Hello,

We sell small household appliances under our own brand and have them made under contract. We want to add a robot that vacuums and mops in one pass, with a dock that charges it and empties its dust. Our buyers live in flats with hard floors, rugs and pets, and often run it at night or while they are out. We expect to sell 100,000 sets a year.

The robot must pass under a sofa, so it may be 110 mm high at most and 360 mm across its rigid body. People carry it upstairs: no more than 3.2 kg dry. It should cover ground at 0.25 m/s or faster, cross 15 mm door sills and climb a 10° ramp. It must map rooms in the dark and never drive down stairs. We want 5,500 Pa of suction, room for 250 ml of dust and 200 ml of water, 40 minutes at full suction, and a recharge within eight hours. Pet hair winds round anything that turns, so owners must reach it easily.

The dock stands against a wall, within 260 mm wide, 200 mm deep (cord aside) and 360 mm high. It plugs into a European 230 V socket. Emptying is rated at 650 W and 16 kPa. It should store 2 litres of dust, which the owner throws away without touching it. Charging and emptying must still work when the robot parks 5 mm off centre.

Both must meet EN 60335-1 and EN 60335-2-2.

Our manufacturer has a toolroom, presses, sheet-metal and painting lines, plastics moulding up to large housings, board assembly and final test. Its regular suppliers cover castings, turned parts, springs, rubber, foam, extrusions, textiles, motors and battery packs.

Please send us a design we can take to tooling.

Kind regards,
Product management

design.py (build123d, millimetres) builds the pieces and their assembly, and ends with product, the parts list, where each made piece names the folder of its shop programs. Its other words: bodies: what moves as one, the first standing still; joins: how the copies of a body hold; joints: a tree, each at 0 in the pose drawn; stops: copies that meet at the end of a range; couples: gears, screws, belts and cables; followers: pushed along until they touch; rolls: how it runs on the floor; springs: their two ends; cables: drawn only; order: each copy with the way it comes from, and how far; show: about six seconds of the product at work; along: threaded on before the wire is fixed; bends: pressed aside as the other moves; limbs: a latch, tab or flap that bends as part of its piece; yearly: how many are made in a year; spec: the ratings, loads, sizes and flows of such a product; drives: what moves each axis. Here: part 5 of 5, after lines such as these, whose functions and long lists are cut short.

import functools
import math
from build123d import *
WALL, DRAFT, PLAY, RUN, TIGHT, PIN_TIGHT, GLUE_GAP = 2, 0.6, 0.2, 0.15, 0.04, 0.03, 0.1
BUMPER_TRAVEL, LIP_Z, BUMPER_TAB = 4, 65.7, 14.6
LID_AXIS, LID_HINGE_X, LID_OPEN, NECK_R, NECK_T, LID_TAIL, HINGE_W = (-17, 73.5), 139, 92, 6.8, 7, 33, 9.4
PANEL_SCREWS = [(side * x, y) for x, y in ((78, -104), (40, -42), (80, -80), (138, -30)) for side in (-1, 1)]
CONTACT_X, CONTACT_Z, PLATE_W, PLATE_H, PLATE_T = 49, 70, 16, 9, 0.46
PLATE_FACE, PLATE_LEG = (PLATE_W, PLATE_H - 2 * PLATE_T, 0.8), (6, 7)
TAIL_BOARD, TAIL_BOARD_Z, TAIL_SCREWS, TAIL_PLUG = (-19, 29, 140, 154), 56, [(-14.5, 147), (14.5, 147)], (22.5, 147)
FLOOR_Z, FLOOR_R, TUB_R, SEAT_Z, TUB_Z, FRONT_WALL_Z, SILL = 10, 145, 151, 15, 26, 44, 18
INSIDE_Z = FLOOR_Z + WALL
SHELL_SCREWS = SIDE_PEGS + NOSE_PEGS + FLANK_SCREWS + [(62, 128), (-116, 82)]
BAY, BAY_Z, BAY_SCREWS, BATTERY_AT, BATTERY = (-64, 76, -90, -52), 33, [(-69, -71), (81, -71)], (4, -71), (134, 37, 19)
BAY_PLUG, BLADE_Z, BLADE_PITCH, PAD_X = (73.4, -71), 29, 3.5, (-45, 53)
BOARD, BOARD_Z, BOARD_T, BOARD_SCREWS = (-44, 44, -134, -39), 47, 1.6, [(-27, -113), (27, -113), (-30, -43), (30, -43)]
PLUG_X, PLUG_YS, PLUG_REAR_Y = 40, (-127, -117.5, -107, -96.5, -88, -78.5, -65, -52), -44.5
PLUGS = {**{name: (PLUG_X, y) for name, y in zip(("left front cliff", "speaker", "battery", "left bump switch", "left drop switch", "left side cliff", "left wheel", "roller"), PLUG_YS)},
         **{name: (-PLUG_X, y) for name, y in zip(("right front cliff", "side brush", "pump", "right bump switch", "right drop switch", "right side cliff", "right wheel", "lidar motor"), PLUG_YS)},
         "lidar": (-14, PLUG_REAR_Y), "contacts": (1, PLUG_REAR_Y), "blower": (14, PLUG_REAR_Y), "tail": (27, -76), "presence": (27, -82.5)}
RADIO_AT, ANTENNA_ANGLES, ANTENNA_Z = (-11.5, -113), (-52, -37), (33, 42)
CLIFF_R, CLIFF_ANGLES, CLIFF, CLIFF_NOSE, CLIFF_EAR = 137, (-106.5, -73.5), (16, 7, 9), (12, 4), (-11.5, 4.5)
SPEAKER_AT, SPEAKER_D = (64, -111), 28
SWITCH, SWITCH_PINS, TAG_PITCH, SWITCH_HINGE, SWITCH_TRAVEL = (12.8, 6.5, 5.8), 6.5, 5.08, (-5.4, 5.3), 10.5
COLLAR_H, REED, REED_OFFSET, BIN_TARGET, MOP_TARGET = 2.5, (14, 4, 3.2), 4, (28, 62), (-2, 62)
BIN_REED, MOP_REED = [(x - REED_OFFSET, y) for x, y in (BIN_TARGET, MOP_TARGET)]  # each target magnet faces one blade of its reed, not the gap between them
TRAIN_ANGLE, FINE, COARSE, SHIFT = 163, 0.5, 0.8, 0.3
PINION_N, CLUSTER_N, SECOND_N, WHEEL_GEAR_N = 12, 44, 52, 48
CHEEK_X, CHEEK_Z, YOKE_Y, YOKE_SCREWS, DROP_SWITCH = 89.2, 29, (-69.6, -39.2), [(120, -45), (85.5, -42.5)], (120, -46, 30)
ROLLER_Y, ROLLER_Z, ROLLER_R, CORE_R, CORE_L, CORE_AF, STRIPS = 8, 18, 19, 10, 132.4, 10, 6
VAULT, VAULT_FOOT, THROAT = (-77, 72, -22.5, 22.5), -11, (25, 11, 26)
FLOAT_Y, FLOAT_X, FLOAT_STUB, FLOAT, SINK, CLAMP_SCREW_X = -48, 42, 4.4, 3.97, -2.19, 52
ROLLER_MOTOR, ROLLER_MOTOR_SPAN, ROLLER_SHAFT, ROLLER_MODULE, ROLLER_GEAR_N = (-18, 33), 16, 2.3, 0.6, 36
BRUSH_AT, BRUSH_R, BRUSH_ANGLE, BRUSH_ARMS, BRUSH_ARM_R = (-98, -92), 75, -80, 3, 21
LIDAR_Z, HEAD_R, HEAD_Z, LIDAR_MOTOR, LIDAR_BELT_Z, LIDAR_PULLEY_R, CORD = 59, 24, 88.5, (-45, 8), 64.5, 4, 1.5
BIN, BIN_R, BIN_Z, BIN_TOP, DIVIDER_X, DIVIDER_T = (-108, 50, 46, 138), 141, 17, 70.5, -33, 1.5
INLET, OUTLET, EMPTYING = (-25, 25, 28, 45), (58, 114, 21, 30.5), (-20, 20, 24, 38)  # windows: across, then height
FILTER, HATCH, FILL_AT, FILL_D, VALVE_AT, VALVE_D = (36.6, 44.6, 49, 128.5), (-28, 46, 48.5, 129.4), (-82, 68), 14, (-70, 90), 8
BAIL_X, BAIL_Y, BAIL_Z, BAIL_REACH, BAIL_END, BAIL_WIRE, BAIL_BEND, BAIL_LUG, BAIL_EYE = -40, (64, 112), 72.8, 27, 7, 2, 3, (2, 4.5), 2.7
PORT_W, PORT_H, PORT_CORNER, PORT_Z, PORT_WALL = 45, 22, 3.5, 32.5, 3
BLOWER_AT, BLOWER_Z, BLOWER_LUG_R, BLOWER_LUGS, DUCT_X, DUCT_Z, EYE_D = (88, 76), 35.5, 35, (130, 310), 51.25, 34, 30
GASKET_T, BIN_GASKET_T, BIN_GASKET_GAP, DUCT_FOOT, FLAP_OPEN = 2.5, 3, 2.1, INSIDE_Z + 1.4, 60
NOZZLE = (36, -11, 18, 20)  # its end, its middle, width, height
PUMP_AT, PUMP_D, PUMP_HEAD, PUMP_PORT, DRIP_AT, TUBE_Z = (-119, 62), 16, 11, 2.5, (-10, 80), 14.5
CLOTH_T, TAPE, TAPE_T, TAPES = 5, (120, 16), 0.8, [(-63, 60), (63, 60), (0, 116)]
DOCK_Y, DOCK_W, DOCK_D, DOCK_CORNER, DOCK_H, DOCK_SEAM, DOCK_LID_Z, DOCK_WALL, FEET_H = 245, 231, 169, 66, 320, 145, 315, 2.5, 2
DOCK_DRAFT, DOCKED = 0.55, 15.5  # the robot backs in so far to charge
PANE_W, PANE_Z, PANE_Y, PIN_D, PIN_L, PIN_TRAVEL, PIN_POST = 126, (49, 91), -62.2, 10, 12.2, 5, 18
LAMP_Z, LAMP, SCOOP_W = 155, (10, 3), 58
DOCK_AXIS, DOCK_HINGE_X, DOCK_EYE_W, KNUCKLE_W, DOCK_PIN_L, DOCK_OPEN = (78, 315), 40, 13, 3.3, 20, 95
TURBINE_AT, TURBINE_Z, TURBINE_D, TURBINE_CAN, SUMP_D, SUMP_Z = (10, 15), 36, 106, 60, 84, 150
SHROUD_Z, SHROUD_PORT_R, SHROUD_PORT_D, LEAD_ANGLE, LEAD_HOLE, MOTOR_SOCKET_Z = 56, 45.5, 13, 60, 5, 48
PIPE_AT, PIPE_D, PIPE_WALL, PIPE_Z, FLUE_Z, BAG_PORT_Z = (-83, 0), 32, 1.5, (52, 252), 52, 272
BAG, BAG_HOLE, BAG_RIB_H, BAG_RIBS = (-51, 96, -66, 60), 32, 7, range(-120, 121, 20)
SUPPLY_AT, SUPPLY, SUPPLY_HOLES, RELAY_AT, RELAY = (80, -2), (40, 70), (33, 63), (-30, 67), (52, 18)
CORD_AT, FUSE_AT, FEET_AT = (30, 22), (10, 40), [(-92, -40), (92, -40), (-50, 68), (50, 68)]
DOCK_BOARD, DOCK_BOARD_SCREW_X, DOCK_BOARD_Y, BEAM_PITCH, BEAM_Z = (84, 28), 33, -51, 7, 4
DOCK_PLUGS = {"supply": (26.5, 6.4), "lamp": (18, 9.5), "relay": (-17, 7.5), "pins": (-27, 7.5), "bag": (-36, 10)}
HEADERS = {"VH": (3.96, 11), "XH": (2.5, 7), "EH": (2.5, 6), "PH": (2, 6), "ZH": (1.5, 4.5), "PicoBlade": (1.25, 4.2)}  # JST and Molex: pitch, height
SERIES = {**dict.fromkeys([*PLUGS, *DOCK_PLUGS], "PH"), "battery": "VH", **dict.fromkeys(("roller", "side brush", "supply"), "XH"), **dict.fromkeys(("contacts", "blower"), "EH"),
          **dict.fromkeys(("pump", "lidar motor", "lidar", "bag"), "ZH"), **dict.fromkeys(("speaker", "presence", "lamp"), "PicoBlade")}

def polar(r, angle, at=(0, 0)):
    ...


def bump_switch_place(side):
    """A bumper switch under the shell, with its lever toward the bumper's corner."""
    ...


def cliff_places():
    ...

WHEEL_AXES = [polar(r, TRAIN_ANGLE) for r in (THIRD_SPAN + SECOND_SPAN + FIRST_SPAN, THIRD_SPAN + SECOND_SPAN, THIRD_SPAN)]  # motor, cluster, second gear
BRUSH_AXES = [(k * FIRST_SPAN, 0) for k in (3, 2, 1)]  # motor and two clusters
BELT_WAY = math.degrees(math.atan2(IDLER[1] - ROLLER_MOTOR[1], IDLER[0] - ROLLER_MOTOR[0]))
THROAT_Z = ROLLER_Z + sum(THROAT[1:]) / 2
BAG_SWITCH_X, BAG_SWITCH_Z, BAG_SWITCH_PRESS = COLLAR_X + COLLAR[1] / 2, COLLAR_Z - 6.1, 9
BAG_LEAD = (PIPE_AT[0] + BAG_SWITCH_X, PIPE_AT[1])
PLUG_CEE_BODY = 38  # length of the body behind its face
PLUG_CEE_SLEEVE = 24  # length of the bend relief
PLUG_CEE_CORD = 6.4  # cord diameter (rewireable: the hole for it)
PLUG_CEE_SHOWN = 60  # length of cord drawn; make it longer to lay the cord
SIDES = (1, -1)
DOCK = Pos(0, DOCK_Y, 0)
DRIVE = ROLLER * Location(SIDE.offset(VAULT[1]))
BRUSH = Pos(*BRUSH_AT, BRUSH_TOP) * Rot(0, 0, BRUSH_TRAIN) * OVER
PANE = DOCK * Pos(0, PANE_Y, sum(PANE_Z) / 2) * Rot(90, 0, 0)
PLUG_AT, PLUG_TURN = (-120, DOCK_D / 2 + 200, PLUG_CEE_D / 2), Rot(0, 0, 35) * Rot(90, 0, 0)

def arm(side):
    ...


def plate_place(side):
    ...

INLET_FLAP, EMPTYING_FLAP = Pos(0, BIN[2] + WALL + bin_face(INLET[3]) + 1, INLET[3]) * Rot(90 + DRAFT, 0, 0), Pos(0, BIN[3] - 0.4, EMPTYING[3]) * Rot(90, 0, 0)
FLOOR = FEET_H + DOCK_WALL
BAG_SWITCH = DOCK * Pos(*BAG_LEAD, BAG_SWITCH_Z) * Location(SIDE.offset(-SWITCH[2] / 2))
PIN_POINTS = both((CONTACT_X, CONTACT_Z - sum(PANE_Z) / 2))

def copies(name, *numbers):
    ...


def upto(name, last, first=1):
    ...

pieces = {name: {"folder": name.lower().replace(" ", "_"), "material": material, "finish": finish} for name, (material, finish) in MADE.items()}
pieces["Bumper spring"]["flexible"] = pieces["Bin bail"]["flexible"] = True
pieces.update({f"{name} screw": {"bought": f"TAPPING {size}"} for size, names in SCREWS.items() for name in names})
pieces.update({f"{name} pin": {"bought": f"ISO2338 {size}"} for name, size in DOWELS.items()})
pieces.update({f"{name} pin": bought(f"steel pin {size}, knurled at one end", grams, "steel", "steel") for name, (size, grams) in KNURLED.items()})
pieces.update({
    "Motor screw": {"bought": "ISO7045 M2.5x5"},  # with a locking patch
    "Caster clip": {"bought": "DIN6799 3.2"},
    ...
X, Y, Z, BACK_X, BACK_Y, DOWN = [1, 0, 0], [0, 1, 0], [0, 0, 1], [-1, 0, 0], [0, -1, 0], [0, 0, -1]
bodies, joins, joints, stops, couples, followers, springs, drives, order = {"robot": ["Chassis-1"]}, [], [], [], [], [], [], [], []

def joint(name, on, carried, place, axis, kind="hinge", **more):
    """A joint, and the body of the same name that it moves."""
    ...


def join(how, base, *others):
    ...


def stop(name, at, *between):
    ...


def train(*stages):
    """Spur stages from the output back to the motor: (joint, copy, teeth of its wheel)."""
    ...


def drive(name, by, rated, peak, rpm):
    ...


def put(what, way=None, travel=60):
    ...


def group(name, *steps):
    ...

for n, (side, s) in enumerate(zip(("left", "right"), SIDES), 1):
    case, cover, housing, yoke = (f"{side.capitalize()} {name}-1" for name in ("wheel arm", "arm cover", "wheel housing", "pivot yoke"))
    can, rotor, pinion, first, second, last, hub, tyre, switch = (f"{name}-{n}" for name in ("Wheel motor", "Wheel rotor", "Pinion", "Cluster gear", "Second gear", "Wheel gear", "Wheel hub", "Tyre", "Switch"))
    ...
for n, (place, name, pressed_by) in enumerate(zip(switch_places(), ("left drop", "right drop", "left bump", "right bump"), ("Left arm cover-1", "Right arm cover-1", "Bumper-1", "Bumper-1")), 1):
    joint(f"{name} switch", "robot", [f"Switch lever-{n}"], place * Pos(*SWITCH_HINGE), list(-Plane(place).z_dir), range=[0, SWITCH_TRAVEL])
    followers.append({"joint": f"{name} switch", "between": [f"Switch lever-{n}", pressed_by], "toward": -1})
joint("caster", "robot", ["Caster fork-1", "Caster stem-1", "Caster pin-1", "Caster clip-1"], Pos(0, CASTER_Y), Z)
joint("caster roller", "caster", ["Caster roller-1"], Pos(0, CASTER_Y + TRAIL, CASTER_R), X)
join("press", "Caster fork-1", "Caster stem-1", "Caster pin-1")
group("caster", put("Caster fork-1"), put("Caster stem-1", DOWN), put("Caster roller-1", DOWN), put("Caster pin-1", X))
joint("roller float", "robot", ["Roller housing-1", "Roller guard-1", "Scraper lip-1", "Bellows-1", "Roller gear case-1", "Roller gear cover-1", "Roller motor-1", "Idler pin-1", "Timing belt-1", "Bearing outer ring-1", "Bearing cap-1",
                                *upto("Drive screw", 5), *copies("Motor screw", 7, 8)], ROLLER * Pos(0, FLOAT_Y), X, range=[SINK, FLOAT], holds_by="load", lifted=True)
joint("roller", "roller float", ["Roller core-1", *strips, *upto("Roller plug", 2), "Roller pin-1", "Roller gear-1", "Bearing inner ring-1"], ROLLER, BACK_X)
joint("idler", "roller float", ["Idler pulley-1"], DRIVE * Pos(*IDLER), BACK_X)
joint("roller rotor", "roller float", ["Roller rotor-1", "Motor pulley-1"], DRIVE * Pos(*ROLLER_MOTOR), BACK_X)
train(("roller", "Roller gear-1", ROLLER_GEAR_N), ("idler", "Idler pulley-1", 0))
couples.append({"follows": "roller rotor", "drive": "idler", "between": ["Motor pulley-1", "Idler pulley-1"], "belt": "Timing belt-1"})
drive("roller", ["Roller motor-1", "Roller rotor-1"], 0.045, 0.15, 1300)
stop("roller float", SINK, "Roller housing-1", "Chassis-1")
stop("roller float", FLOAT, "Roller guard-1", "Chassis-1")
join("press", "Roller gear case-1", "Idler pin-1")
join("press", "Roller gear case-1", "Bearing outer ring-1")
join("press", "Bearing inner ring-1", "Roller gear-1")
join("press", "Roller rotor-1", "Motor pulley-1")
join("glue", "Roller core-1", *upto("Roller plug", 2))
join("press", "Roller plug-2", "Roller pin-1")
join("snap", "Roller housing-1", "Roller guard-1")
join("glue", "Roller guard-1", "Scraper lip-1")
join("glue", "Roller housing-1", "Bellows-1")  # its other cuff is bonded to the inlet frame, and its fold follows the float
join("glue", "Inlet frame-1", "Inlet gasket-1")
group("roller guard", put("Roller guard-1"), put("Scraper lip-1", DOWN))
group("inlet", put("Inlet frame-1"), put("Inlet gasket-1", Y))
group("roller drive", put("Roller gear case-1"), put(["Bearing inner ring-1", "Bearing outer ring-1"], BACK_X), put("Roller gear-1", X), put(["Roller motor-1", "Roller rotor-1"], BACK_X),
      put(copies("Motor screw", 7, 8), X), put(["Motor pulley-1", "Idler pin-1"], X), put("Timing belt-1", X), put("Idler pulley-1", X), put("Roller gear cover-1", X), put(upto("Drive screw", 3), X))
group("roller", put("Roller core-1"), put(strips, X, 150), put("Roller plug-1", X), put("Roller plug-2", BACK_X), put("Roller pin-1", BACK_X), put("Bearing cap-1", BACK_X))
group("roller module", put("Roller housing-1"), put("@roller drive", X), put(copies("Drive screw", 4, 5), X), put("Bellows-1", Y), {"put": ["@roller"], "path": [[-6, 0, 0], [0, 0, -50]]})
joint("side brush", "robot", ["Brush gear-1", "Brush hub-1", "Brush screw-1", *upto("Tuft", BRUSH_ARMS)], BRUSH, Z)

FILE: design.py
for name, carried, at in zip(("brush rotor", "brush cluster", "brush second gear"), (["Brush rotor-1", "Pinion-3"], ["Cluster gear-3"], ["Cluster gear-4"]), BRUSH_AXES):
    joint(name, "robot", carried, BRUSH * Pos(*at), Z)
train(("side brush", "Brush gear-1", CLUSTER_N), ("brush second gear", "Cluster gear-4", CLUSTER_N), ("brush cluster", "Cluster gear-3", CLUSTER_N), ("brush rotor", "Pinion-3", 0))
drive("side brush", ["Brush motor-1", "Brush rotor-1"], 0.04, 0.2, 130)
join("press", "Brush gear case-1", *copies("Gear pin", 5, 6))
join("press", "Brush gear cover-1", "Axle bush-3")
join("press", "Brush rotor-1", "Pinion-3")
join("glue", "Brush hub-1", *upto("Tuft", BRUSH_ARMS))  # potted in hot melt; each tuft is drawn as one solid
group("brush cover", put("Brush gear cover-1"), put("Axle bush-3", DOWN))
group("brush drive", put("Brush gear case-1"), put(["Brush motor-1", "Brush rotor-1"], Z), put(copies("Motor screw", 5, 6), DOWN), put(["Pinion-3", *copies("Gear pin", 5, 6)], DOWN),
      put("Cluster gear-3", DOWN), put("Cluster gear-4", DOWN), put("Brush gear-1", DOWN), put("@brush cover", DOWN), put(upto("Brush case screw", 2), DOWN))
group("side brush", put("Brush hub-1"), put(upto("Tuft", BRUSH_ARMS), DOWN))

# Lidar and blower
joint("lidar", "robot", ["Lidar head-1"], Location(), Z)
joint("lidar rotor", "robot", ["Lidar rotor-1", "Lidar pulley-1"], Pos(*LIDAR_MOTOR), Z)
couples.append({"follows": "lidar rotor", "drive": "lidar", "between": ["Lidar pulley-1", "Lidar head-1"], "belt": "Lidar belt-1"})
drive("lidar", ["Lidar motor-1", "Lidar rotor-1"], 0.003, 0.01, 300)
join("press", "Lidar rotor-1", "Lidar pulley-1")
group("lidar", put(["Lidar base-1", "Lidar head-1"]), put(["Lidar motor-1", "Lidar rotor-1"], DOWN), put(copies("Motor screw", 9, 10), Z), put("Lidar pulley-1", Z), {"put": ["Lidar belt-1"], "in_place": "wound"})  # the belt is stretched over head and pulley
joint("blower", "robot", ["Blower impeller-1"], Pos(*BLOWER_AT), Z)
drive("blower", ["Blower-1", "Blower impeller-1"], 0.01, 0.02, 20000)
join("glue", "Blower duct-1", "Duct gasket-1", "Blower seal-1")
join("press", "Blower-1", "Exhaust duct-1")
join("glue", "Exhaust duct-1", "Exhaust foam-1")
group("blower", put("Blower duct-1"), put("Duct gasket-1", BACK_X), put("Blower seal-1", Z), put(["Blower-1", "Blower impeller-1"], Z), put(upto("Blower screw", 2), Z), put("Exhaust duct-1", X), put("Exhaust foam-1", X))

# Hull, bin and mop
joint("bumper", "robot", ["Bumper-1", "Bumper window-1"], Location(), Y, "slide", range=[0, BUMPER_TRAVEL])  # a knock from the side moves it along the flanks of its windows, 2 back and 2 across; only the straight way is a joint
joint("top lid", "robot", ["Top lid-1", *upto("Lid hinge", 2), "Magnet-6"], Pos(0, *LID_AXIS), X, range=[0, LID_OPEN], holds_by="hand")  # a pair of magnets keeps it shut
joint("bin", "robot", ["Bin-1", "Bin cover-1", "Bin lid-1", "Hatch seal-1", "Fill plug-1", "Tank valve-1", "Filter-1", "Filter seal-1", "Inlet flap-1", "Emptying flap-1", "Magnet-7"], Location(), Z, "slide", range=[0, 70], comes_out=True, holds_by="hand", after={"top lid": LID_OPEN})  # the grip of its seals and the shut lid keep it in
joint("bin bail", "bin", ["Bin bail-1"], Pos(BAIL_X, BAIL_Y[0], BAIL_Z), Y, slack=True)
stop("bumper", 0, "Bumper-1", "Upper shell-1")
stop("bumper", BUMPER_TRAVEL, "Bumper-1", "Upper shell-1")
stop("top lid", 0, "Top lid-1", "Upper shell-1")
stop("top lid", LID_OPEN, "Lid hinge-1", "Upper shell-1")
stop("bin", 0, "Bin-1", "Chassis-1")
join("glue", "Bumper-1", "Bumper window-1")
join("glue", "Top lid-1", *upto("Lid hinge", 2), "Magnet-6")
join("glue", "Turret cap-1", "Turret guard-1", "Turret disc-1")
join("glue", "Upper shell-1", "Emptying sleeve-1", "Tail window-1", "Magnet-5", *upto("Charging plate", 2))
join("glue", "Emptying sleeve-1", "Emptying gasket-1")
join("snap", "Upper shell-1", *copies("Switch", 3, 4))
join("press", "Chassis-1", "Caster bush-1", "Drip elbow-1", *upto("Reed sensor", 2))
join("snap", "Chassis-1", "Pump-1", "Battery connector-1")
join("glue", "Chassis-1", "Tank elbow-1", *upto("Magnet", 2))
join("glue", "Chassis-1", "Loudspeaker-1", "Antenna-1", "Duct floor gasket-1", *upto("Battery pad", 2))  # all self-adhesive
join("solder", "Main board-1", *upto("Push button", 2))
join("weld", "Bin-1", "Bin cover-1")  # ultrasonic; the ridge that melts isn't drawn
join("glue", "Bin-1", "Inlet flap-1", "Emptying flap-1", "Filter seal-1")  # each flap along its top strip only
join("glue", "Bin-1", "Magnet-7")
join("glue", "Bin lid-1", "Hatch seal-1")
join("press", "Bin-1", "Tank valve-1")
join("press", "Bin cover-1", "Hatch seal-1", "Fill plug-1")
join("magnet", "Magnet-1", "Magnet-3")
join("magnet", "Magnet-2", "Magnet-4")
join("glue", "Mop plate-1", *upto("Hook tape", len(TAPES)), *copies("Magnet", 3, 4, 8))
join("glue", "Mop cloth-1", *upto("Hook tape", len(TAPES)))  # the cloth clings to the hooks and peels off for washing
group("main board", put("Main board-1"), put(upto("Push button", 2), Z))
group("bumper", put("Bumper-1"), put("Bumper window-1", Y))
group("lid", put("Top lid-1"), put([*upto("Lid hinge", 2), "Magnet-6"], DOWN))
group("shell", put("Upper shell-1"), put(["Switch-3", "Switch lever-3"], DOWN), put(["Switch-4", "Switch lever-4"], DOWN), put([*upto("Charging plate", 2), "Tail window-1"], Y),
      put("Tail board-1", DOWN), put(upto("Tail screw", 2), DOWN), put("Turret guard-1", Z), put(upto("Turret screw", 4), DOWN),
      put("Turret cap-1", Z), put("Turret disc-1", Z), put(["Button island-1", "Magnet-5"], Z), put("@lid", Z), put("Front panel-1", Z), put(upto("Panel screw", len(PANEL_SCREWS)), DOWN))
group("bin lid", put("Bin lid-1"), put("Hatch seal-1", DOWN))
group("bin", put("Bin-1"), put("Magnet-7", DOWN), put(["Tank valve-1", "Filter seal-1"], Z), put("Inlet flap-1", Y, 30), put("Emptying flap-1", Y), put("Bin cover-1", Z), put("Filter-1", Z), put("@bin lid", Z), put(["Fill plug-1", "Bin bail-1"], Z))
group("sleeve", put("Emptying sleeve-1"), put("Emptying gasket-1", BACK_Y))
group("mop", put("Mop plate-1"), put(copies("Magnet", 3, 4, 8), Z), put(upto("Hook tape", len(TAPES)), DOWN), put("Mop cloth-1", DOWN))

# The dock stands loose on the floor; the slide only gives its distance from the robot, which is what moves
joint("dock", "robot", ["Dock lower housing-1", "Dock upper housing-1", "Bag chamber-1", "Motor filter-1", "Bag holder-1", "Riser pipe-1", "Riser cuff-1", "Floor duct-1", "Suction mouth-1", "Vacuum motor-1", "Turbine cup-1",
                        "Turbine seal-1", "Motor shroud-1", "Acoustic foam-1", "Dock window-1", "Dock board-1", "Light guide-1", "Lamp-1", "Power supply-1", "Relay module-1", "Fuse holder-1", "Cord bush-1", "Mains plug-1", "Plug contacts-1", *upto("Chamber screw", 4),
                        "Filter grid-1", "Collar seal-1", "Switch-5", "Beacon baffle-1", *upto("Dock hinge pin", 2), *upto("Charging pin barrel", 2), *upto("Dock board screw", 2), *upto("Supply screw", 6), *upto("Foot", 4)], DOCK, Y, "slide", range=[-DOCKED, 400], loose=True)
joint("dock lid", "dock", ["Dock lid-1", "Dock lid gasket-1"], DOCK * Pos(0, *DOCK_AXIS), BACK_X, range=[0, DOCK_OPEN], holds_by="hand")  # it lies on its gasket until the suction draws it tight
joint("bag", "dock", ["Dust bag-1"], DOCK, Z, "slide", range=[0, 150], comes_out=True, holds_by="hand", after={"dock lid": DOCK_OPEN})  # its collar slides down the holder's rails onto the bag switch
joint("bag switch", "dock", ["Switch lever-5"], BAG_SWITCH * Pos(*SWITCH_HINGE), list(-Plane(BAG_SWITCH).z_dir), range=[-BAG_SWITCH_PRESS, SWITCH_TRAVEL - BAG_SWITCH_PRESS])
followers.append({"joint": "bag switch", "between": ["Switch lever-5", "Dust bag-1"], "toward": -1})
joint("dock blower", "dock", ["Vacuum rotor-1"], DOCK * Pos(*TURBINE_AT), Z)
drive("dock blower", ["Vacuum motor-1", "Vacuum rotor-1"], 0.1, 0.3, 32000)
stop("bag", 0, "Dust bag-1", "Bag holder-1")
stop("dock lid", 0, "Dock lid-1", "Dock upper housing-1")
stop("dock lid", DOCK_OPEN, "Dock lid-1", "Dock upper housing-1")
for n, at in enumerate(PIN_POINTS, 1):
    joint(f"charging pin {n}", "dock", [f"Charging pin-{n}"], PANE * Pos(*at), Y, "slide", range=[0, PIN_TRAVEL])
    followers.append({"joint": f"charging pin {n}", "between": [f"Charging pin-{n}", f"Charging plate-{3 - n}"], "toward": -1})
join("glue", "Dock lower housing-1", "Dock window-1", "Floor duct-1", "Suction mouth-1", *upto("Foot", 4))
join("rests", "Dock lower housing-1", "Motor shroud-1")
join("glue", "Motor shroud-1", "Acoustic foam-1")
join("snap", "Dock lower housing-1", "Fuse holder-1", "Cord bush-1")
join("press", "Dock window-1", "Beacon baffle-1")
join("glue", "Dock window-1", *upto("Charging pin barrel", 2))
join("glue", "Dock upper housing-1", "Light guide-1")
join("glue", "Light guide-1", "Lamp-1")
join("glue", "Dock lid-1", "Dock lid gasket-1")
join("press", "Dock upper housing-1", *upto("Dock hinge pin", 2))
join("glue", "Riser pipe-1", "Bag chamber-1", "Bag holder-1")
join("glue", "Bag holder-1", "Collar seal-1")
join("press", "Bag holder-1", "Switch-5")
join("press", "Floor duct-1", "Riser cuff-1")
join("rests", "Bag chamber-1", "Motor filter-1", "Filter grid-1")
group("dock window", put("Dock window-1"), *(put([f"Charging pin barrel-{n}", f"Charging pin-{n}"], BACK_Y) for n in (1, 2)), put("Beacon baffle-1", Y), put("Dock board-1", Y), put(upto("Dock board screw", 2), Y))
group("dock top", put("Dock upper housing-1"), put("Light guide-1", Y), put("Lamp-1", Y))
group("dock lid", put("Dock lid-1"), put("Dock lid gasket-1", DOWN))
group("bag holder", put("Bag holder-1"), put("Collar seal-1", X), put(["Switch-5", "Switch lever-5"], Z))
group("dock", put("Dock lower housing-1"), put(upto("Foot", 4), DOWN), put(["Power supply-1", "Relay module-1"], Z, 160), put(upto("Supply screw", 6), Z, 160), put("Floor duct-1", Z, 160), put("Riser cuff-1", Z, 100), put("Suction mouth-1", BACK_Y),
      put("@dock window", BACK_Y), put(["Fuse holder-1", "Cord bush-1"], Y), put(["Mains plug-1", "Plug contacts-1"], Y), put("Turbine cup-1", Z, 160), put("Motor shroud-1", Z, 160), put("Acoustic foam-1", Z, 120),
      put(["Vacuum motor-1", "Vacuum rotor-1"], Z, 160), put("Turbine seal-1", Z), put("@dock top", Z),
      put("Bag chamber-1", Z, 200), put(upto("Chamber screw", 4), Z, 200), put("Riser pipe-1", Z, 280), put("@bag holder", Z, 100), put("Motor filter-1", Z, 180), put("Filter grid-1", Z, 180), put("Dust bag-1", Z, 180), put("@dock lid", Z),
      put("Dock hinge pin-1", X, 90), put("Dock hinge pin-2", BACK_X, 90))


def screwed(what, travel, *numbers):
    """A module is set into its collars, and screwed from below while it is still held."""
    return [put(what, Z, travel), put(copies("Module screw", *numbers), DOWN)]


order += [put("Chassis-1"), put(["Caster bush-1", "Battery connector-1", *upto("Magnet", 2)], DOWN), put("@caster", DOWN), put("Caster clip-1", BACK_X, 15),
          put([*upto("Cliff sensor", 4), *upto("Reed sensor", 2), "Loudspeaker-1", "Pump-1", "Tank elbow-1", "Drip elbow-1", "Duct floor gasket-1"], Z), put(upto("Cliff screw", 4), Z), {"put": ["Antenna-1"], "path": [[-5, 5, 0], [0, 0, 60]]},
          put("Bumper spring-1", Z), put("Spring screw-1", Z), *screwed("@inlet", 60, 13, 14), put("@roller module", Z, 80), put(upto("Pivot clamp", 2), Z), put(upto("Clamp screw", 2), Z), *screwed("@brush drive", 60, 9, 10),
          *screwed("@left module", 90, 2, 4), *screwed("@right module", 90, 1, 3), *screwed("Left wheel housing-1", 80, 6, 8), *screwed("Right wheel housing-1", 80, 5, 7), *screwed("@blower", 80, 11, 12),
          put(upto("Wheel spring", 2), Z), put("@main board", Z), put(upto("Board screw", 4), Z), put("@lidar", Z), put(upto("Lidar screw", 4), Z), put("@bin", Z, 80), put("@bumper", Z, 80), put("@shell", Z, 100),
          put(upto("Shell screw", len(SHELL_SCREWS)), DOWN, 80), put("@sleeve", Y, 25), put(upto("Battery pad", 2), DOWN), put("Battery-1", DOWN), put("Battery cover-1", DOWN), put(upto("Battery screw", 2), DOWN),
          put("@roller guard", DOWN), put("@side brush", DOWN), put("Brush screw-1", DOWN), put("@mop", DOWN), put("@dock", Y, 200)]

# Mains 230 V 3 A: plug, cord grip, T 5 A fuse in the live core, then the 19 V supply and, through the relay, the 650 W vacuum motor. The dock is double insulated.
# 19 V 0.7 A: supply, dock board (a 5 V step-down converter for beacon, lamp and relay; the bag switch locks the relay out), charging pins, the robot's plates, and the main board.
# There a BQ24650 charges the pack by itself, at 0.49 A up to 16.8 V and within the thermistor's window, and a diode feeds the 5 V converter, so that a flat robot wakes on the dock.
# 14.4 V 2.8 A: battery, 7 A blade connector, 10 A plug, slow 4 A fuse, and the main switch, which the power button closes and the controller holds or lets go.
# Behind it are two DRV8871 bridges for the wheels (limited to 0.9 A, 0.7 N m), MOSFETs with shunts for roller (5.7 A) and side brush, and the blower's own driver.
# 5 V 1 A from the step-down converter: by MOSFETs the lidar, its motor and the pump; amplifier for the speaker. 3.3 V 0.5 A: controllers, encoders, cliff sensors, beacon receivers at nose and tail.
# Bumper and wheel-drop switches (on their common and normally open tags), both buttons and the reed sensors for bin and mop are inputs of the controllers; a dropped wheel stops all drives, and the power button cuts their supply.
cables = []
CORES = ("red", "black", "white", "blue", "orange", "grey")


def headings(points):
    """The way that a line runs at each of its inner points."""
    return [((b - a).normalized() + (c - b).normalized()).normalized() for a, b, c in zip(points, points[1:], points[2:])]


def cable(d, colour, start, way_out, way, end, way_in, body="robot", last=None):
    """A lead through the points of `way`; `last` is the body that carries its far end."""
    points = [Vector(p) + Vector(0, DOCK_Y * (body == "dock"), 0) for p in (start, *way, end)]
    through = [[body, list(p), list(h)] for p, h in zip(points, [Vector(way_out), *headings(points), Vector(way_in)])]
    through[-1][0] = last or body
    cables.append({"d": d, "finish": f"{colour} plastic", "through": through})


def socket(name, pin=0):
    """The mouth of a plug on the main board, so many pins from its middle, and the way out of it."""
    (x, y), (pitch, high) = PLUGS[name], HEADERS[SERIES[name]]
    z = BOARD_Z + BOARD_T + high
    return ((x, y + pin * pitch, z) if abs(x) == PLUG_X else (x + pin * pitch, y, z)), Z


def dock_socket(name, pin=0):
    """The same on the dock's board, whose plugs count their pins toward -x."""
    return (DOCK_PLUGS[name][0] - pin * HEADERS[SERIES[name]][0], DOCK_BOARD_Y - 2.5, (sum(PANE_Z) + DOCK_BOARD[1]) / 2), Z


def ribbon(d, plug, way, ends, way_in, body="robot", last=None, shift=0, twist=0):
    """Cores side by side, from the pins of a plug on a board to the terminals `ends`; on the way they turn by `twist` degrees."""
    mouth, lanes = dock_socket if body == "dock" else socket, [k - (len(ends) - 1) / 2 for k in range(len(ends))]
    points = [Vector(p) for p in (mouth(plug)[0], *way, ends[0])]
    across = [(Vector(mouth(plug, 1)[0]) - points[0]).normalized()]
    for heading in headings(points):
        across.append((across[-1] - heading * heading.dot(across[-1])).normalized().rotate(Axis((0, 0, 0), heading), twist / len(way)))
    for colour, lane, end in zip(CORES, lanes, sorted(ends, key=lambda p: across[-1].dot(Vector(p)))):
        cable(d, colour, *mouth(plug, lane + shift), [p + u * lane * d for p, u in zip(points[1:-1], across[1:])], end, way_in, body, last)


def row(count, place, step):
    """Evenly spaced terminals about the origin of a place."""
    return [spot(place, *(Vector(step) * (k - (count - 1) / 2))) for k in range(count)]


def spot(place, *point):
    return tuple((place * Pos(*point)).position)


def on_side(s, way):
    return [(s * x, y, z) for x, y, z in way]


WAYS = {
    "front cliff": [(44, -127, 60), (52, -127, 57), (47, -130, 40)],
    "bump switch": [(48, -96, 62), (62, -91, 58), (76, -89, 47), (92, -87, 40), (103, -92, 39), (99, -103, 40), (87, -104, 43), (83, -95, 49), (87, -88, 57)],  # with a loop, to be plugged in under the lifted shell
    "drop switch": [(46, -87, 62), (72, -84, 55), (101, -77, 50), (115, -63, 47), (122, -50, 43)],
    "side cliff": [(49, -79, 63), (72, -80, 53), (100, -77, 46), (116, -61, 42), (132, -43, 40), (138, -21, 33)],
    "wheel": [(45, -65, 65), (50, -58, 66), (47, -46, 53)],
    "speaker": [(49, -117, 63), (58, -115, 51), (61, -112, 30)],
    "battery": [(47, -107, 67), (60, -95, 64), (71, -76, 52)],
    "blower": [(21, -43, 65), (33, -35, 65), (48, -20, 69), (54, 10, 68), (60, 45, 65), (67, 70, 65)],
    "lidar": [(-11, -42, 62), (-3, -37, 61)],
    "pump": [(-46, -100, 64), (-54, -72, 66), (-62, -30, 66), (-72, 15, 58), (-87, 40, 54), (-108, 45, 54), (-116, 53, 54)],
    "roller red": [(39, -47, 61), (35, -33, 55), (29, -22, 54)],
    "roller black": [(39, -45, 61), (37, -34, 53), (31, -22, 48), (30, -9, 48)],
    "side brush red": [(-46, -118, 61)],
    "side brush black": [(-47, -115, 62), (-64, -110, 62)],
    "lidar motor red": [(-43, -48, 61), (-50, -32, 58), (-53, -12, 49)],
    "lidar motor black": [(-40, -47, 60), (-41, -34, 57), (-38, -14, 49)],
    "contacts red": [(4, -42, 62), (20, -37, 66), (35, -29, 66), (46, -14, 68), (52, 14, 66), (55, 50, 62), (56, 95, 62), (54, 125, 61)],
    "contacts black": [(5, -44, 60), (21, -39, 62), (35, -30, 64), (48, -15, 68), (54, 14, 65), (57, 50, 60), (58, 95, 57), (54, 125, 53), (38, 142, 51), (0, 149, 50.5), (-27, 145, 52), (-37, 139, 58)],
    "pins black": [(-34, -53, 91), (-45, -50, 84), (-49, -52, 73)],
    "tail": [(29, -70, 63), (32, -48, 67), (40, -28, 69), (50, 0, 69), (54, 30, 63), (53.5, 70, 56), (53.5, 120, 56), (49, 139, 58), (39, 146, 60)],
    "bin reed": [(27, -76, 62), (20, -52, 65), (16, -30, 54), (19, 0, 52), (32, 24, 50), (44, 33, 46), (46, 41, 32), (46, 43, 19), (45, 50, 14.5), (42, 60, 14.5)],
    "mop reed": [(24, -76, 62), (17, -52, 65), (13, -30, 54), (16, 0, 52), (30, 25, 52), (43, 34, 48), (44, 41, 33), (43.5, 43, 19), (42, 50, 14.5), (36, 56.5, 14.5), (20, 57, 14.5), (12, 61, 14.5)],
    "antenna": [(84, -121, 42), (68, -116, 56), (40, -113, 67), (10, -109, 63)],
    "bag switch": [(-39, -51, 94), (-49, -38, 108), (-56, -6, 132), (-56, 0, 158), (-56, 0, 176)],
    "pins red": [(-17, -50, 93), (20, -48, 95), (43, -49, 85), (48, -51, 74)],
    "suction tube": [(-74, 72, 14.5), (-89, 65, 14.5)],
    "drip tube": [(-70, 59, 14.5), (-44, 67, 14.5), (-30, 77, 14.5)],
    "cord": [(-8, 148, 7), (24, 128, 17), (30, 106, 22), (30, 92, 22)],
    "live": [(28, 62, 25), (27, 61, 35), (22, 70, 40)],
    "fused": [(28, 57, 40), (52, 44, 42), (71, 32, 36)],
    "relay feed": [(22, 59, 36), (21, 65, 27), (6, 70, 22)],
    "neutral": [(37, 60, 25), (54, 50, 32), (76, 32, 38)],
    "motor live": [(4, 62, 23), (21, 56, 30), (31.5, 54.4, 48), (31.5, 54.4, 70), (44, 42, 84), (51, 12, 86), (41, -18, 85), (24, -35, 84), (16, -36, 84)],
    "motor neutral": [(75, 31, 38), (52, 46, 40), (36, 54, 45), (34, 54.4, 54), (34, 54.4, 70), (46, 43, 81), (54, 12, 82), (42, -20, 81), (24, -35, 81), (14, -36.5, 81.5)],
    "19 V": [(34, -51, 94), (49, -42, 87), (70, -35, 55)],
    "relay input": [(-24, -51, 94), (-41, -40, 86), (-54, -5, 64), (-48, 36, 42)],
    "lamp": [(14, -55, 115), (4, -61, 145)],
}
HALF_TURNS = {"right front cliff": 180, "right wheel": 180}  # these ribbons turn over, so that each core meets the same pin as on the left
for side, s in zip(("left", "right"), SIDES):
    for name, place in zip(("front cliff", "side cliff"), cliff_places()[s > 0::2]):
        ribbon(0.8, f"{side} {name}", on_side(s, WAYS[name]), row(3, place * Pos(0, 0, INSIDE_Z + CLIFF[2]), (2, 0, 0)), DOWN, twist=HALF_TURNS.get(f"{side} {name}", 0))
    ribbon(0.8, f"{side} bump switch", on_side(s, WAYS["bump switch"]), row(2, bump_switch_place(s) * Pos(-TAG_PITCH / 2, -4.5, SWITCH[2] / 2 + 0.6 * s), (TAG_PITCH, 0, 0)), Z)
    ribbon(0.8, f"{side} drop switch", on_side(s, WAYS["drop switch"]), row(2, Pos(s * (DROP_SWITCH[0] + TAG_PITCH / 2), DROP_SWITCH[1] + 4, DROP_SWITCH[2] + 3.5), (TAG_PITCH, 0, 0)), DOWN)
    ribbon(0.9, f"{side} wheel", on_side(s, WAYS["wheel"]), row(6, arm(s) * Pos(*WHEEL_AXES[0]) * Rot(0, 0, TRAIN_ANGLE) * Pos(-7.8, 0, -36.8 * s), (0, 2, 0)), [s, 0, 0], last=f"{side} arm", twist=HALF_TURNS.get(f"{side} wheel", 0))
for colour, pin in (("red", -1), ("black", 1)):
    cable(1.2, colour, *socket("roller", pin / 2), WAYS[f"roller {colour}"], spot(DRIVE * Pos(*ROLLER_MOTOR) * Rot(0, 0, BELT_WAY), pin * 27.7 / 3, 0, -35.1), X, last="roller float")
    cable(1.2, colour, *socket("side brush", pin / 2), WAYS[f"side brush {colour}"], spot(BRUSH * Pos(*BRUSH_AXES[0]), -pin * 32 / 3, 0, -22), DOWN)
    cable(1.2, colour, *socket("lidar motor", pin / 2), WAYS[f"lidar motor {colour}"], (LIDAR_MOTOR[0] + pin * 24.4 / 3, LIDAR_MOTOR[1] - 1.2, LIDAR_Z - 11.5), Y)
    cable(1.5, colour, *socket("contacts", pin / 2), WAYS[f"contacts {colour}"], spot(plate_place(-pin), 0, -1.5 * PLATE_T, PLATE_LEG[1]), list(-Plane(plate_place(-pin)).z_dir))
    cable(1.5, colour, *dock_socket("pins", pin / 2), WAYS[f"pins {colour}"], (-pin * CONTACT_X, PANE_Y + 4, CONTACT_Z), BACK_Y, "dock")
ribbon(1.3, "battery", WAYS["battery"], row(3, Pos(*BAY_PLUG, BAY_Z + WALL + 3), (0, BLADE_PITCH, 0)), DOWN)
ribbon(0.8, "speaker", WAYS["speaker"], row(2, Pos(*SPEAKER_AT, INSIDE_Z + 5), (0, 6, 0)), DOWN)
ribbon(1, "blower", WAYS["blower"], row(4, Pos(BLOWER_AT[0] - 11.5, BLOWER_AT[1], BLOWER_Z + NOZZLE[3] + 10), (0, 2, 0)), X)
ribbon(0.8, "lidar", WAYS["lidar"], row(4, Pos(0, -28.75, LIDAR_Z - 2.5), (2, 0, 0)), Y)
ribbon(0.8, "pump", WAYS["pump"], row(2, Pos(*PUMP_AT, INSIDE_Z + 33), (6, 0, 0)), DOWN)
ribbon(0.8, "tail", WAYS["tail"], row(4, Pos(TAIL_BOARD[1], TAIL_PLUG[1], TAIL_BOARD_Z + BOARD_T + 2.5), (0, 2, 0)), BACK_X)
for name, (x, y), shift in (("bin reed", BIN_REED, 1), ("mop reed", MOP_REED, -1)):
    ribbon(0.8, "presence", WAYS[name], row(2, Pos(x + REED[0] / 2, y, INSIDE_Z + 2.4), (0, 2, 0)), BACK_X, shift=shift)
cable(1.1, "black", (*polar(TUB_R - 2.1, ANTENNA_ANGLES[0] + 1), sum(ANTENNA_Z) / 2), (*polar(-1, ANTENNA_ANGLES[0]), 0), WAYS["antenna"], (RADIO_AT[0] + 6, RADIO_AT[1] + 7, BOARD_Z + BOARD_T + 3), DOWN)  # to the radio's U.FL socket
# Silicone tubes 2 x 4: from the tank to the pump, and from the pump to the mop
cable(4, "white", (VALVE_AT[0], VALVE_AT[1] - 8, TUBE_Z), BACK_Y, WAYS["suction tube"], (PUMP_AT[0] + PUMP_D / 2 + 6, PUMP_AT[1] + PUMP_PORT, TUBE_Z), BACK_X)
cable(4, "white", (PUMP_AT[0] + PUMP_D / 2 + 6, PUMP_AT[1] - PUMP_PORT, TUBE_Z), X, WAYS["drip tube"], (DRIP_AT[0] - 8, DRIP_AT[1], TUBE_Z - 0.2), X)
# In the dock. The motor's leads go half round its can, so that their plug is pushed on before the motor is lowered into the shroud
CORD_END, FUSE_TAG, MAINS_IN = (CORD_AT[0], DOCK_D / 2 - 12, CORD_AT[1]), (FUSE_AT[0] + 5, DOCK_D / 2 - 12, FUSE_AT[1]), (SUPPLY_AT[0], SUPPLY_AT[1] + 31, FLOOR + 21)
FUSE_END, RELAY_IN, BRUSHES = (FUSE_TAG[0], FUSE_TAG[1] - 13, FUSE_AT[1]), (RELAY_AT[0] + RELAY[0] / 2 - 7, RELAY_AT[1], FLOOR + 16), (TURBINE_AT[0], TURBINE_AT[1] - TURBINE_CAN / 2 - 13, TURBINE_Z + MOTOR_SOCKET_Z)

cable(PLUG_CEE_CORD, "black", spot(Pos(*PLUG_AT) * PLUG_TURN, 0, 0, PLUG_CEE_BODY + PLUG_CEE_SLEEVE + PLUG_CEE_SHOWN), list(Plane(PLUG_TURN).z_dir), WAYS["cord"], CORD_END, BACK_Y, "dock")
for colour, name, start, way_out, end, way_in in (("brown", "live", CORD_END, BACK_Y, FUSE_TAG, BACK_X), ("brown", "fused", FUSE_END, X, (MAINS_IN[0] - 2.5, *MAINS_IN[1:]), DOWN),
                                                  ("brown", "relay feed", FUSE_END, X, (RELAY_IN[0], RELAY_IN[1] + 4, RELAY_IN[2]), BACK_X), ("blue", "neutral", CORD_END, BACK_Y, (MAINS_IN[0] + 2.5, *MAINS_IN[1:]), DOWN),
                                                  ("brown", "motor live", (RELAY_IN[0], RELAY_IN[1] - 4, RELAY_IN[2]), X, (*BRUSHES[:2], BRUSHES[2] + 2), Y),
                                                  ("blue", "motor neutral", (MAINS_IN[0] + 2.5, *MAINS_IN[1:]), Z, (*BRUSHES[:2], BRUSHES[2] - 2), Y)):
    cable(2, colour, start, way_out, WAYS[name], end, way_in, "dock")
ribbon(1.2, "supply", WAYS["19 V"], row(2, Pos(SUPPLY_AT[0], SUPPLY_AT[1] - 31, FLOOR + 21), (4, 0, 0)), DOWN, "dock")
ribbon(0.8, "relay", WAYS["relay input"], row(3, Pos(RELAY_AT[0] - 17, RELAY_AT[1] - 7, FLOOR + 9 + BOARD_T), (2.54, 0, 0)), DOWN, "dock")
ribbon(0.8, "lamp", WAYS["lamp"], row(2, Pos(0, -DOCK_D / 2 + DOCK_WALL + 11, LAMP_Z), (0, 0, 2.5)), BACK_Y, "dock")
ribbon(0.8, "bag", WAYS["bag switch"], row(2, Pos(BAG_LEAD[0], BAG_LEAD[1] - TAG_PITCH / 2, BAG_SWITCH_Z - 5), (0, TAG_PITCH, 0)), Z, "dock")

AWAY = 260
THROAT_AT, DUST_AT, BAG_AT = [0, ROLLER_Y + VAULT[3], THROAT_Z], [0, sum(BIN[2:]) / 2, PORT_Z], [BAG[0], DOCK_Y + PIPE_AT[1], BAG_PORT_Z]
product = {
    "name": "Robot vacuum and mop with self-emptying dock",
    "yearly": 100000,
    "pieces": pieces,
    "bodies": bodies,
    "joins": joins,
    "joints": joints,
    "stops": stops,
    "couples": couples,
    "followers": followers,
    "springs": springs,
    "limbs": [{"name": name.lower(), "of": f"{name}-1", "box": [[x0 - 2, z0 - z1 - 2, -1], [x1 + 2, 0, 2]], "at": list(spot(place, 0, 0, 0.5)), "axis": X, "range": [0, FLAP_OPEN]}
              for name, place, (x0, x1, z0, z1) in (("Inlet flap", INLET_FLAP, INLET), ("Emptying flap", EMPTYING_FLAP, EMPTYING))],
    "bends": [["Bumper spring-1", "Bumper-1"], ["Bellows-1", "Inlet frame-1"]],
    "rolls": {"along": BACK_Y, "wheels": [["left wheel", "Tyre-1"], ["right wheel", "Tyre-2"], ["caster roller", "Caster roller-1"]]},
    "drives": drives,
    "cables": cables,
    "order": order,
    "show": [{"light": True, "move": {"inlet flap": FLAP_OPEN}, "seconds": 0.3},
             {"move": {"roll": AWAY, "dock": AWAY, "side brush": 1080, "roller": 2160, "lidar": 1440, "blower": 3600}, "seconds": 2, "steady": True},
             {"move": {"bumper": BUMPER_TRAVEL, "roller float": FLOAT, "caster": 180, "side brush": 1260, "roller": 2520, "lidar": 1680}, "seconds": 0.3},
             {"move": {"roll": -DOCKED, "dock": -DOCKED, "bumper": 0, "roller float": 0, "side brush": 2160, "roller": 4320, "lidar": 2880, "blower": 7200}, "seconds": 1.8},
             {"move": {"dock blower": 3600, "inlet flap": 0, "emptying flap": FLAP_OPEN}, "seconds": 0.5},
             {"move": {"emptying flap": 0, "top lid": LID_OPEN, "dock lid": DOCK_OPEN}, "seconds": 0.8},
             {"move": {"bin bail": 90}, "seconds": 0.3},
             {"move": {"bin": 50, "bag": 60}, "seconds": 0.5}],
    "spec": {"grams": 5300,  # an estimate: 2.8 kg of robot and 2.5 kg of dock
             "volts": 230, "watts": 650,
             "flows": [{"of": "air", "bar": 0.055, "in": THROAT_AT, "out": DUST_AT, "open": {"inlet flap": FLAP_OPEN}, "shut": {"inlet flap": 0}, "bore": 10},
                       {"of": "air", "bar": 0.16, "in": DUST_AT, "out": BAG_AT, "open": {"dock": -DOCKED, "emptying flap": FLAP_OPEN}, "shut": {"dock": -DOCKED, "emptying flap": 0}, "bore": 10}]},
}
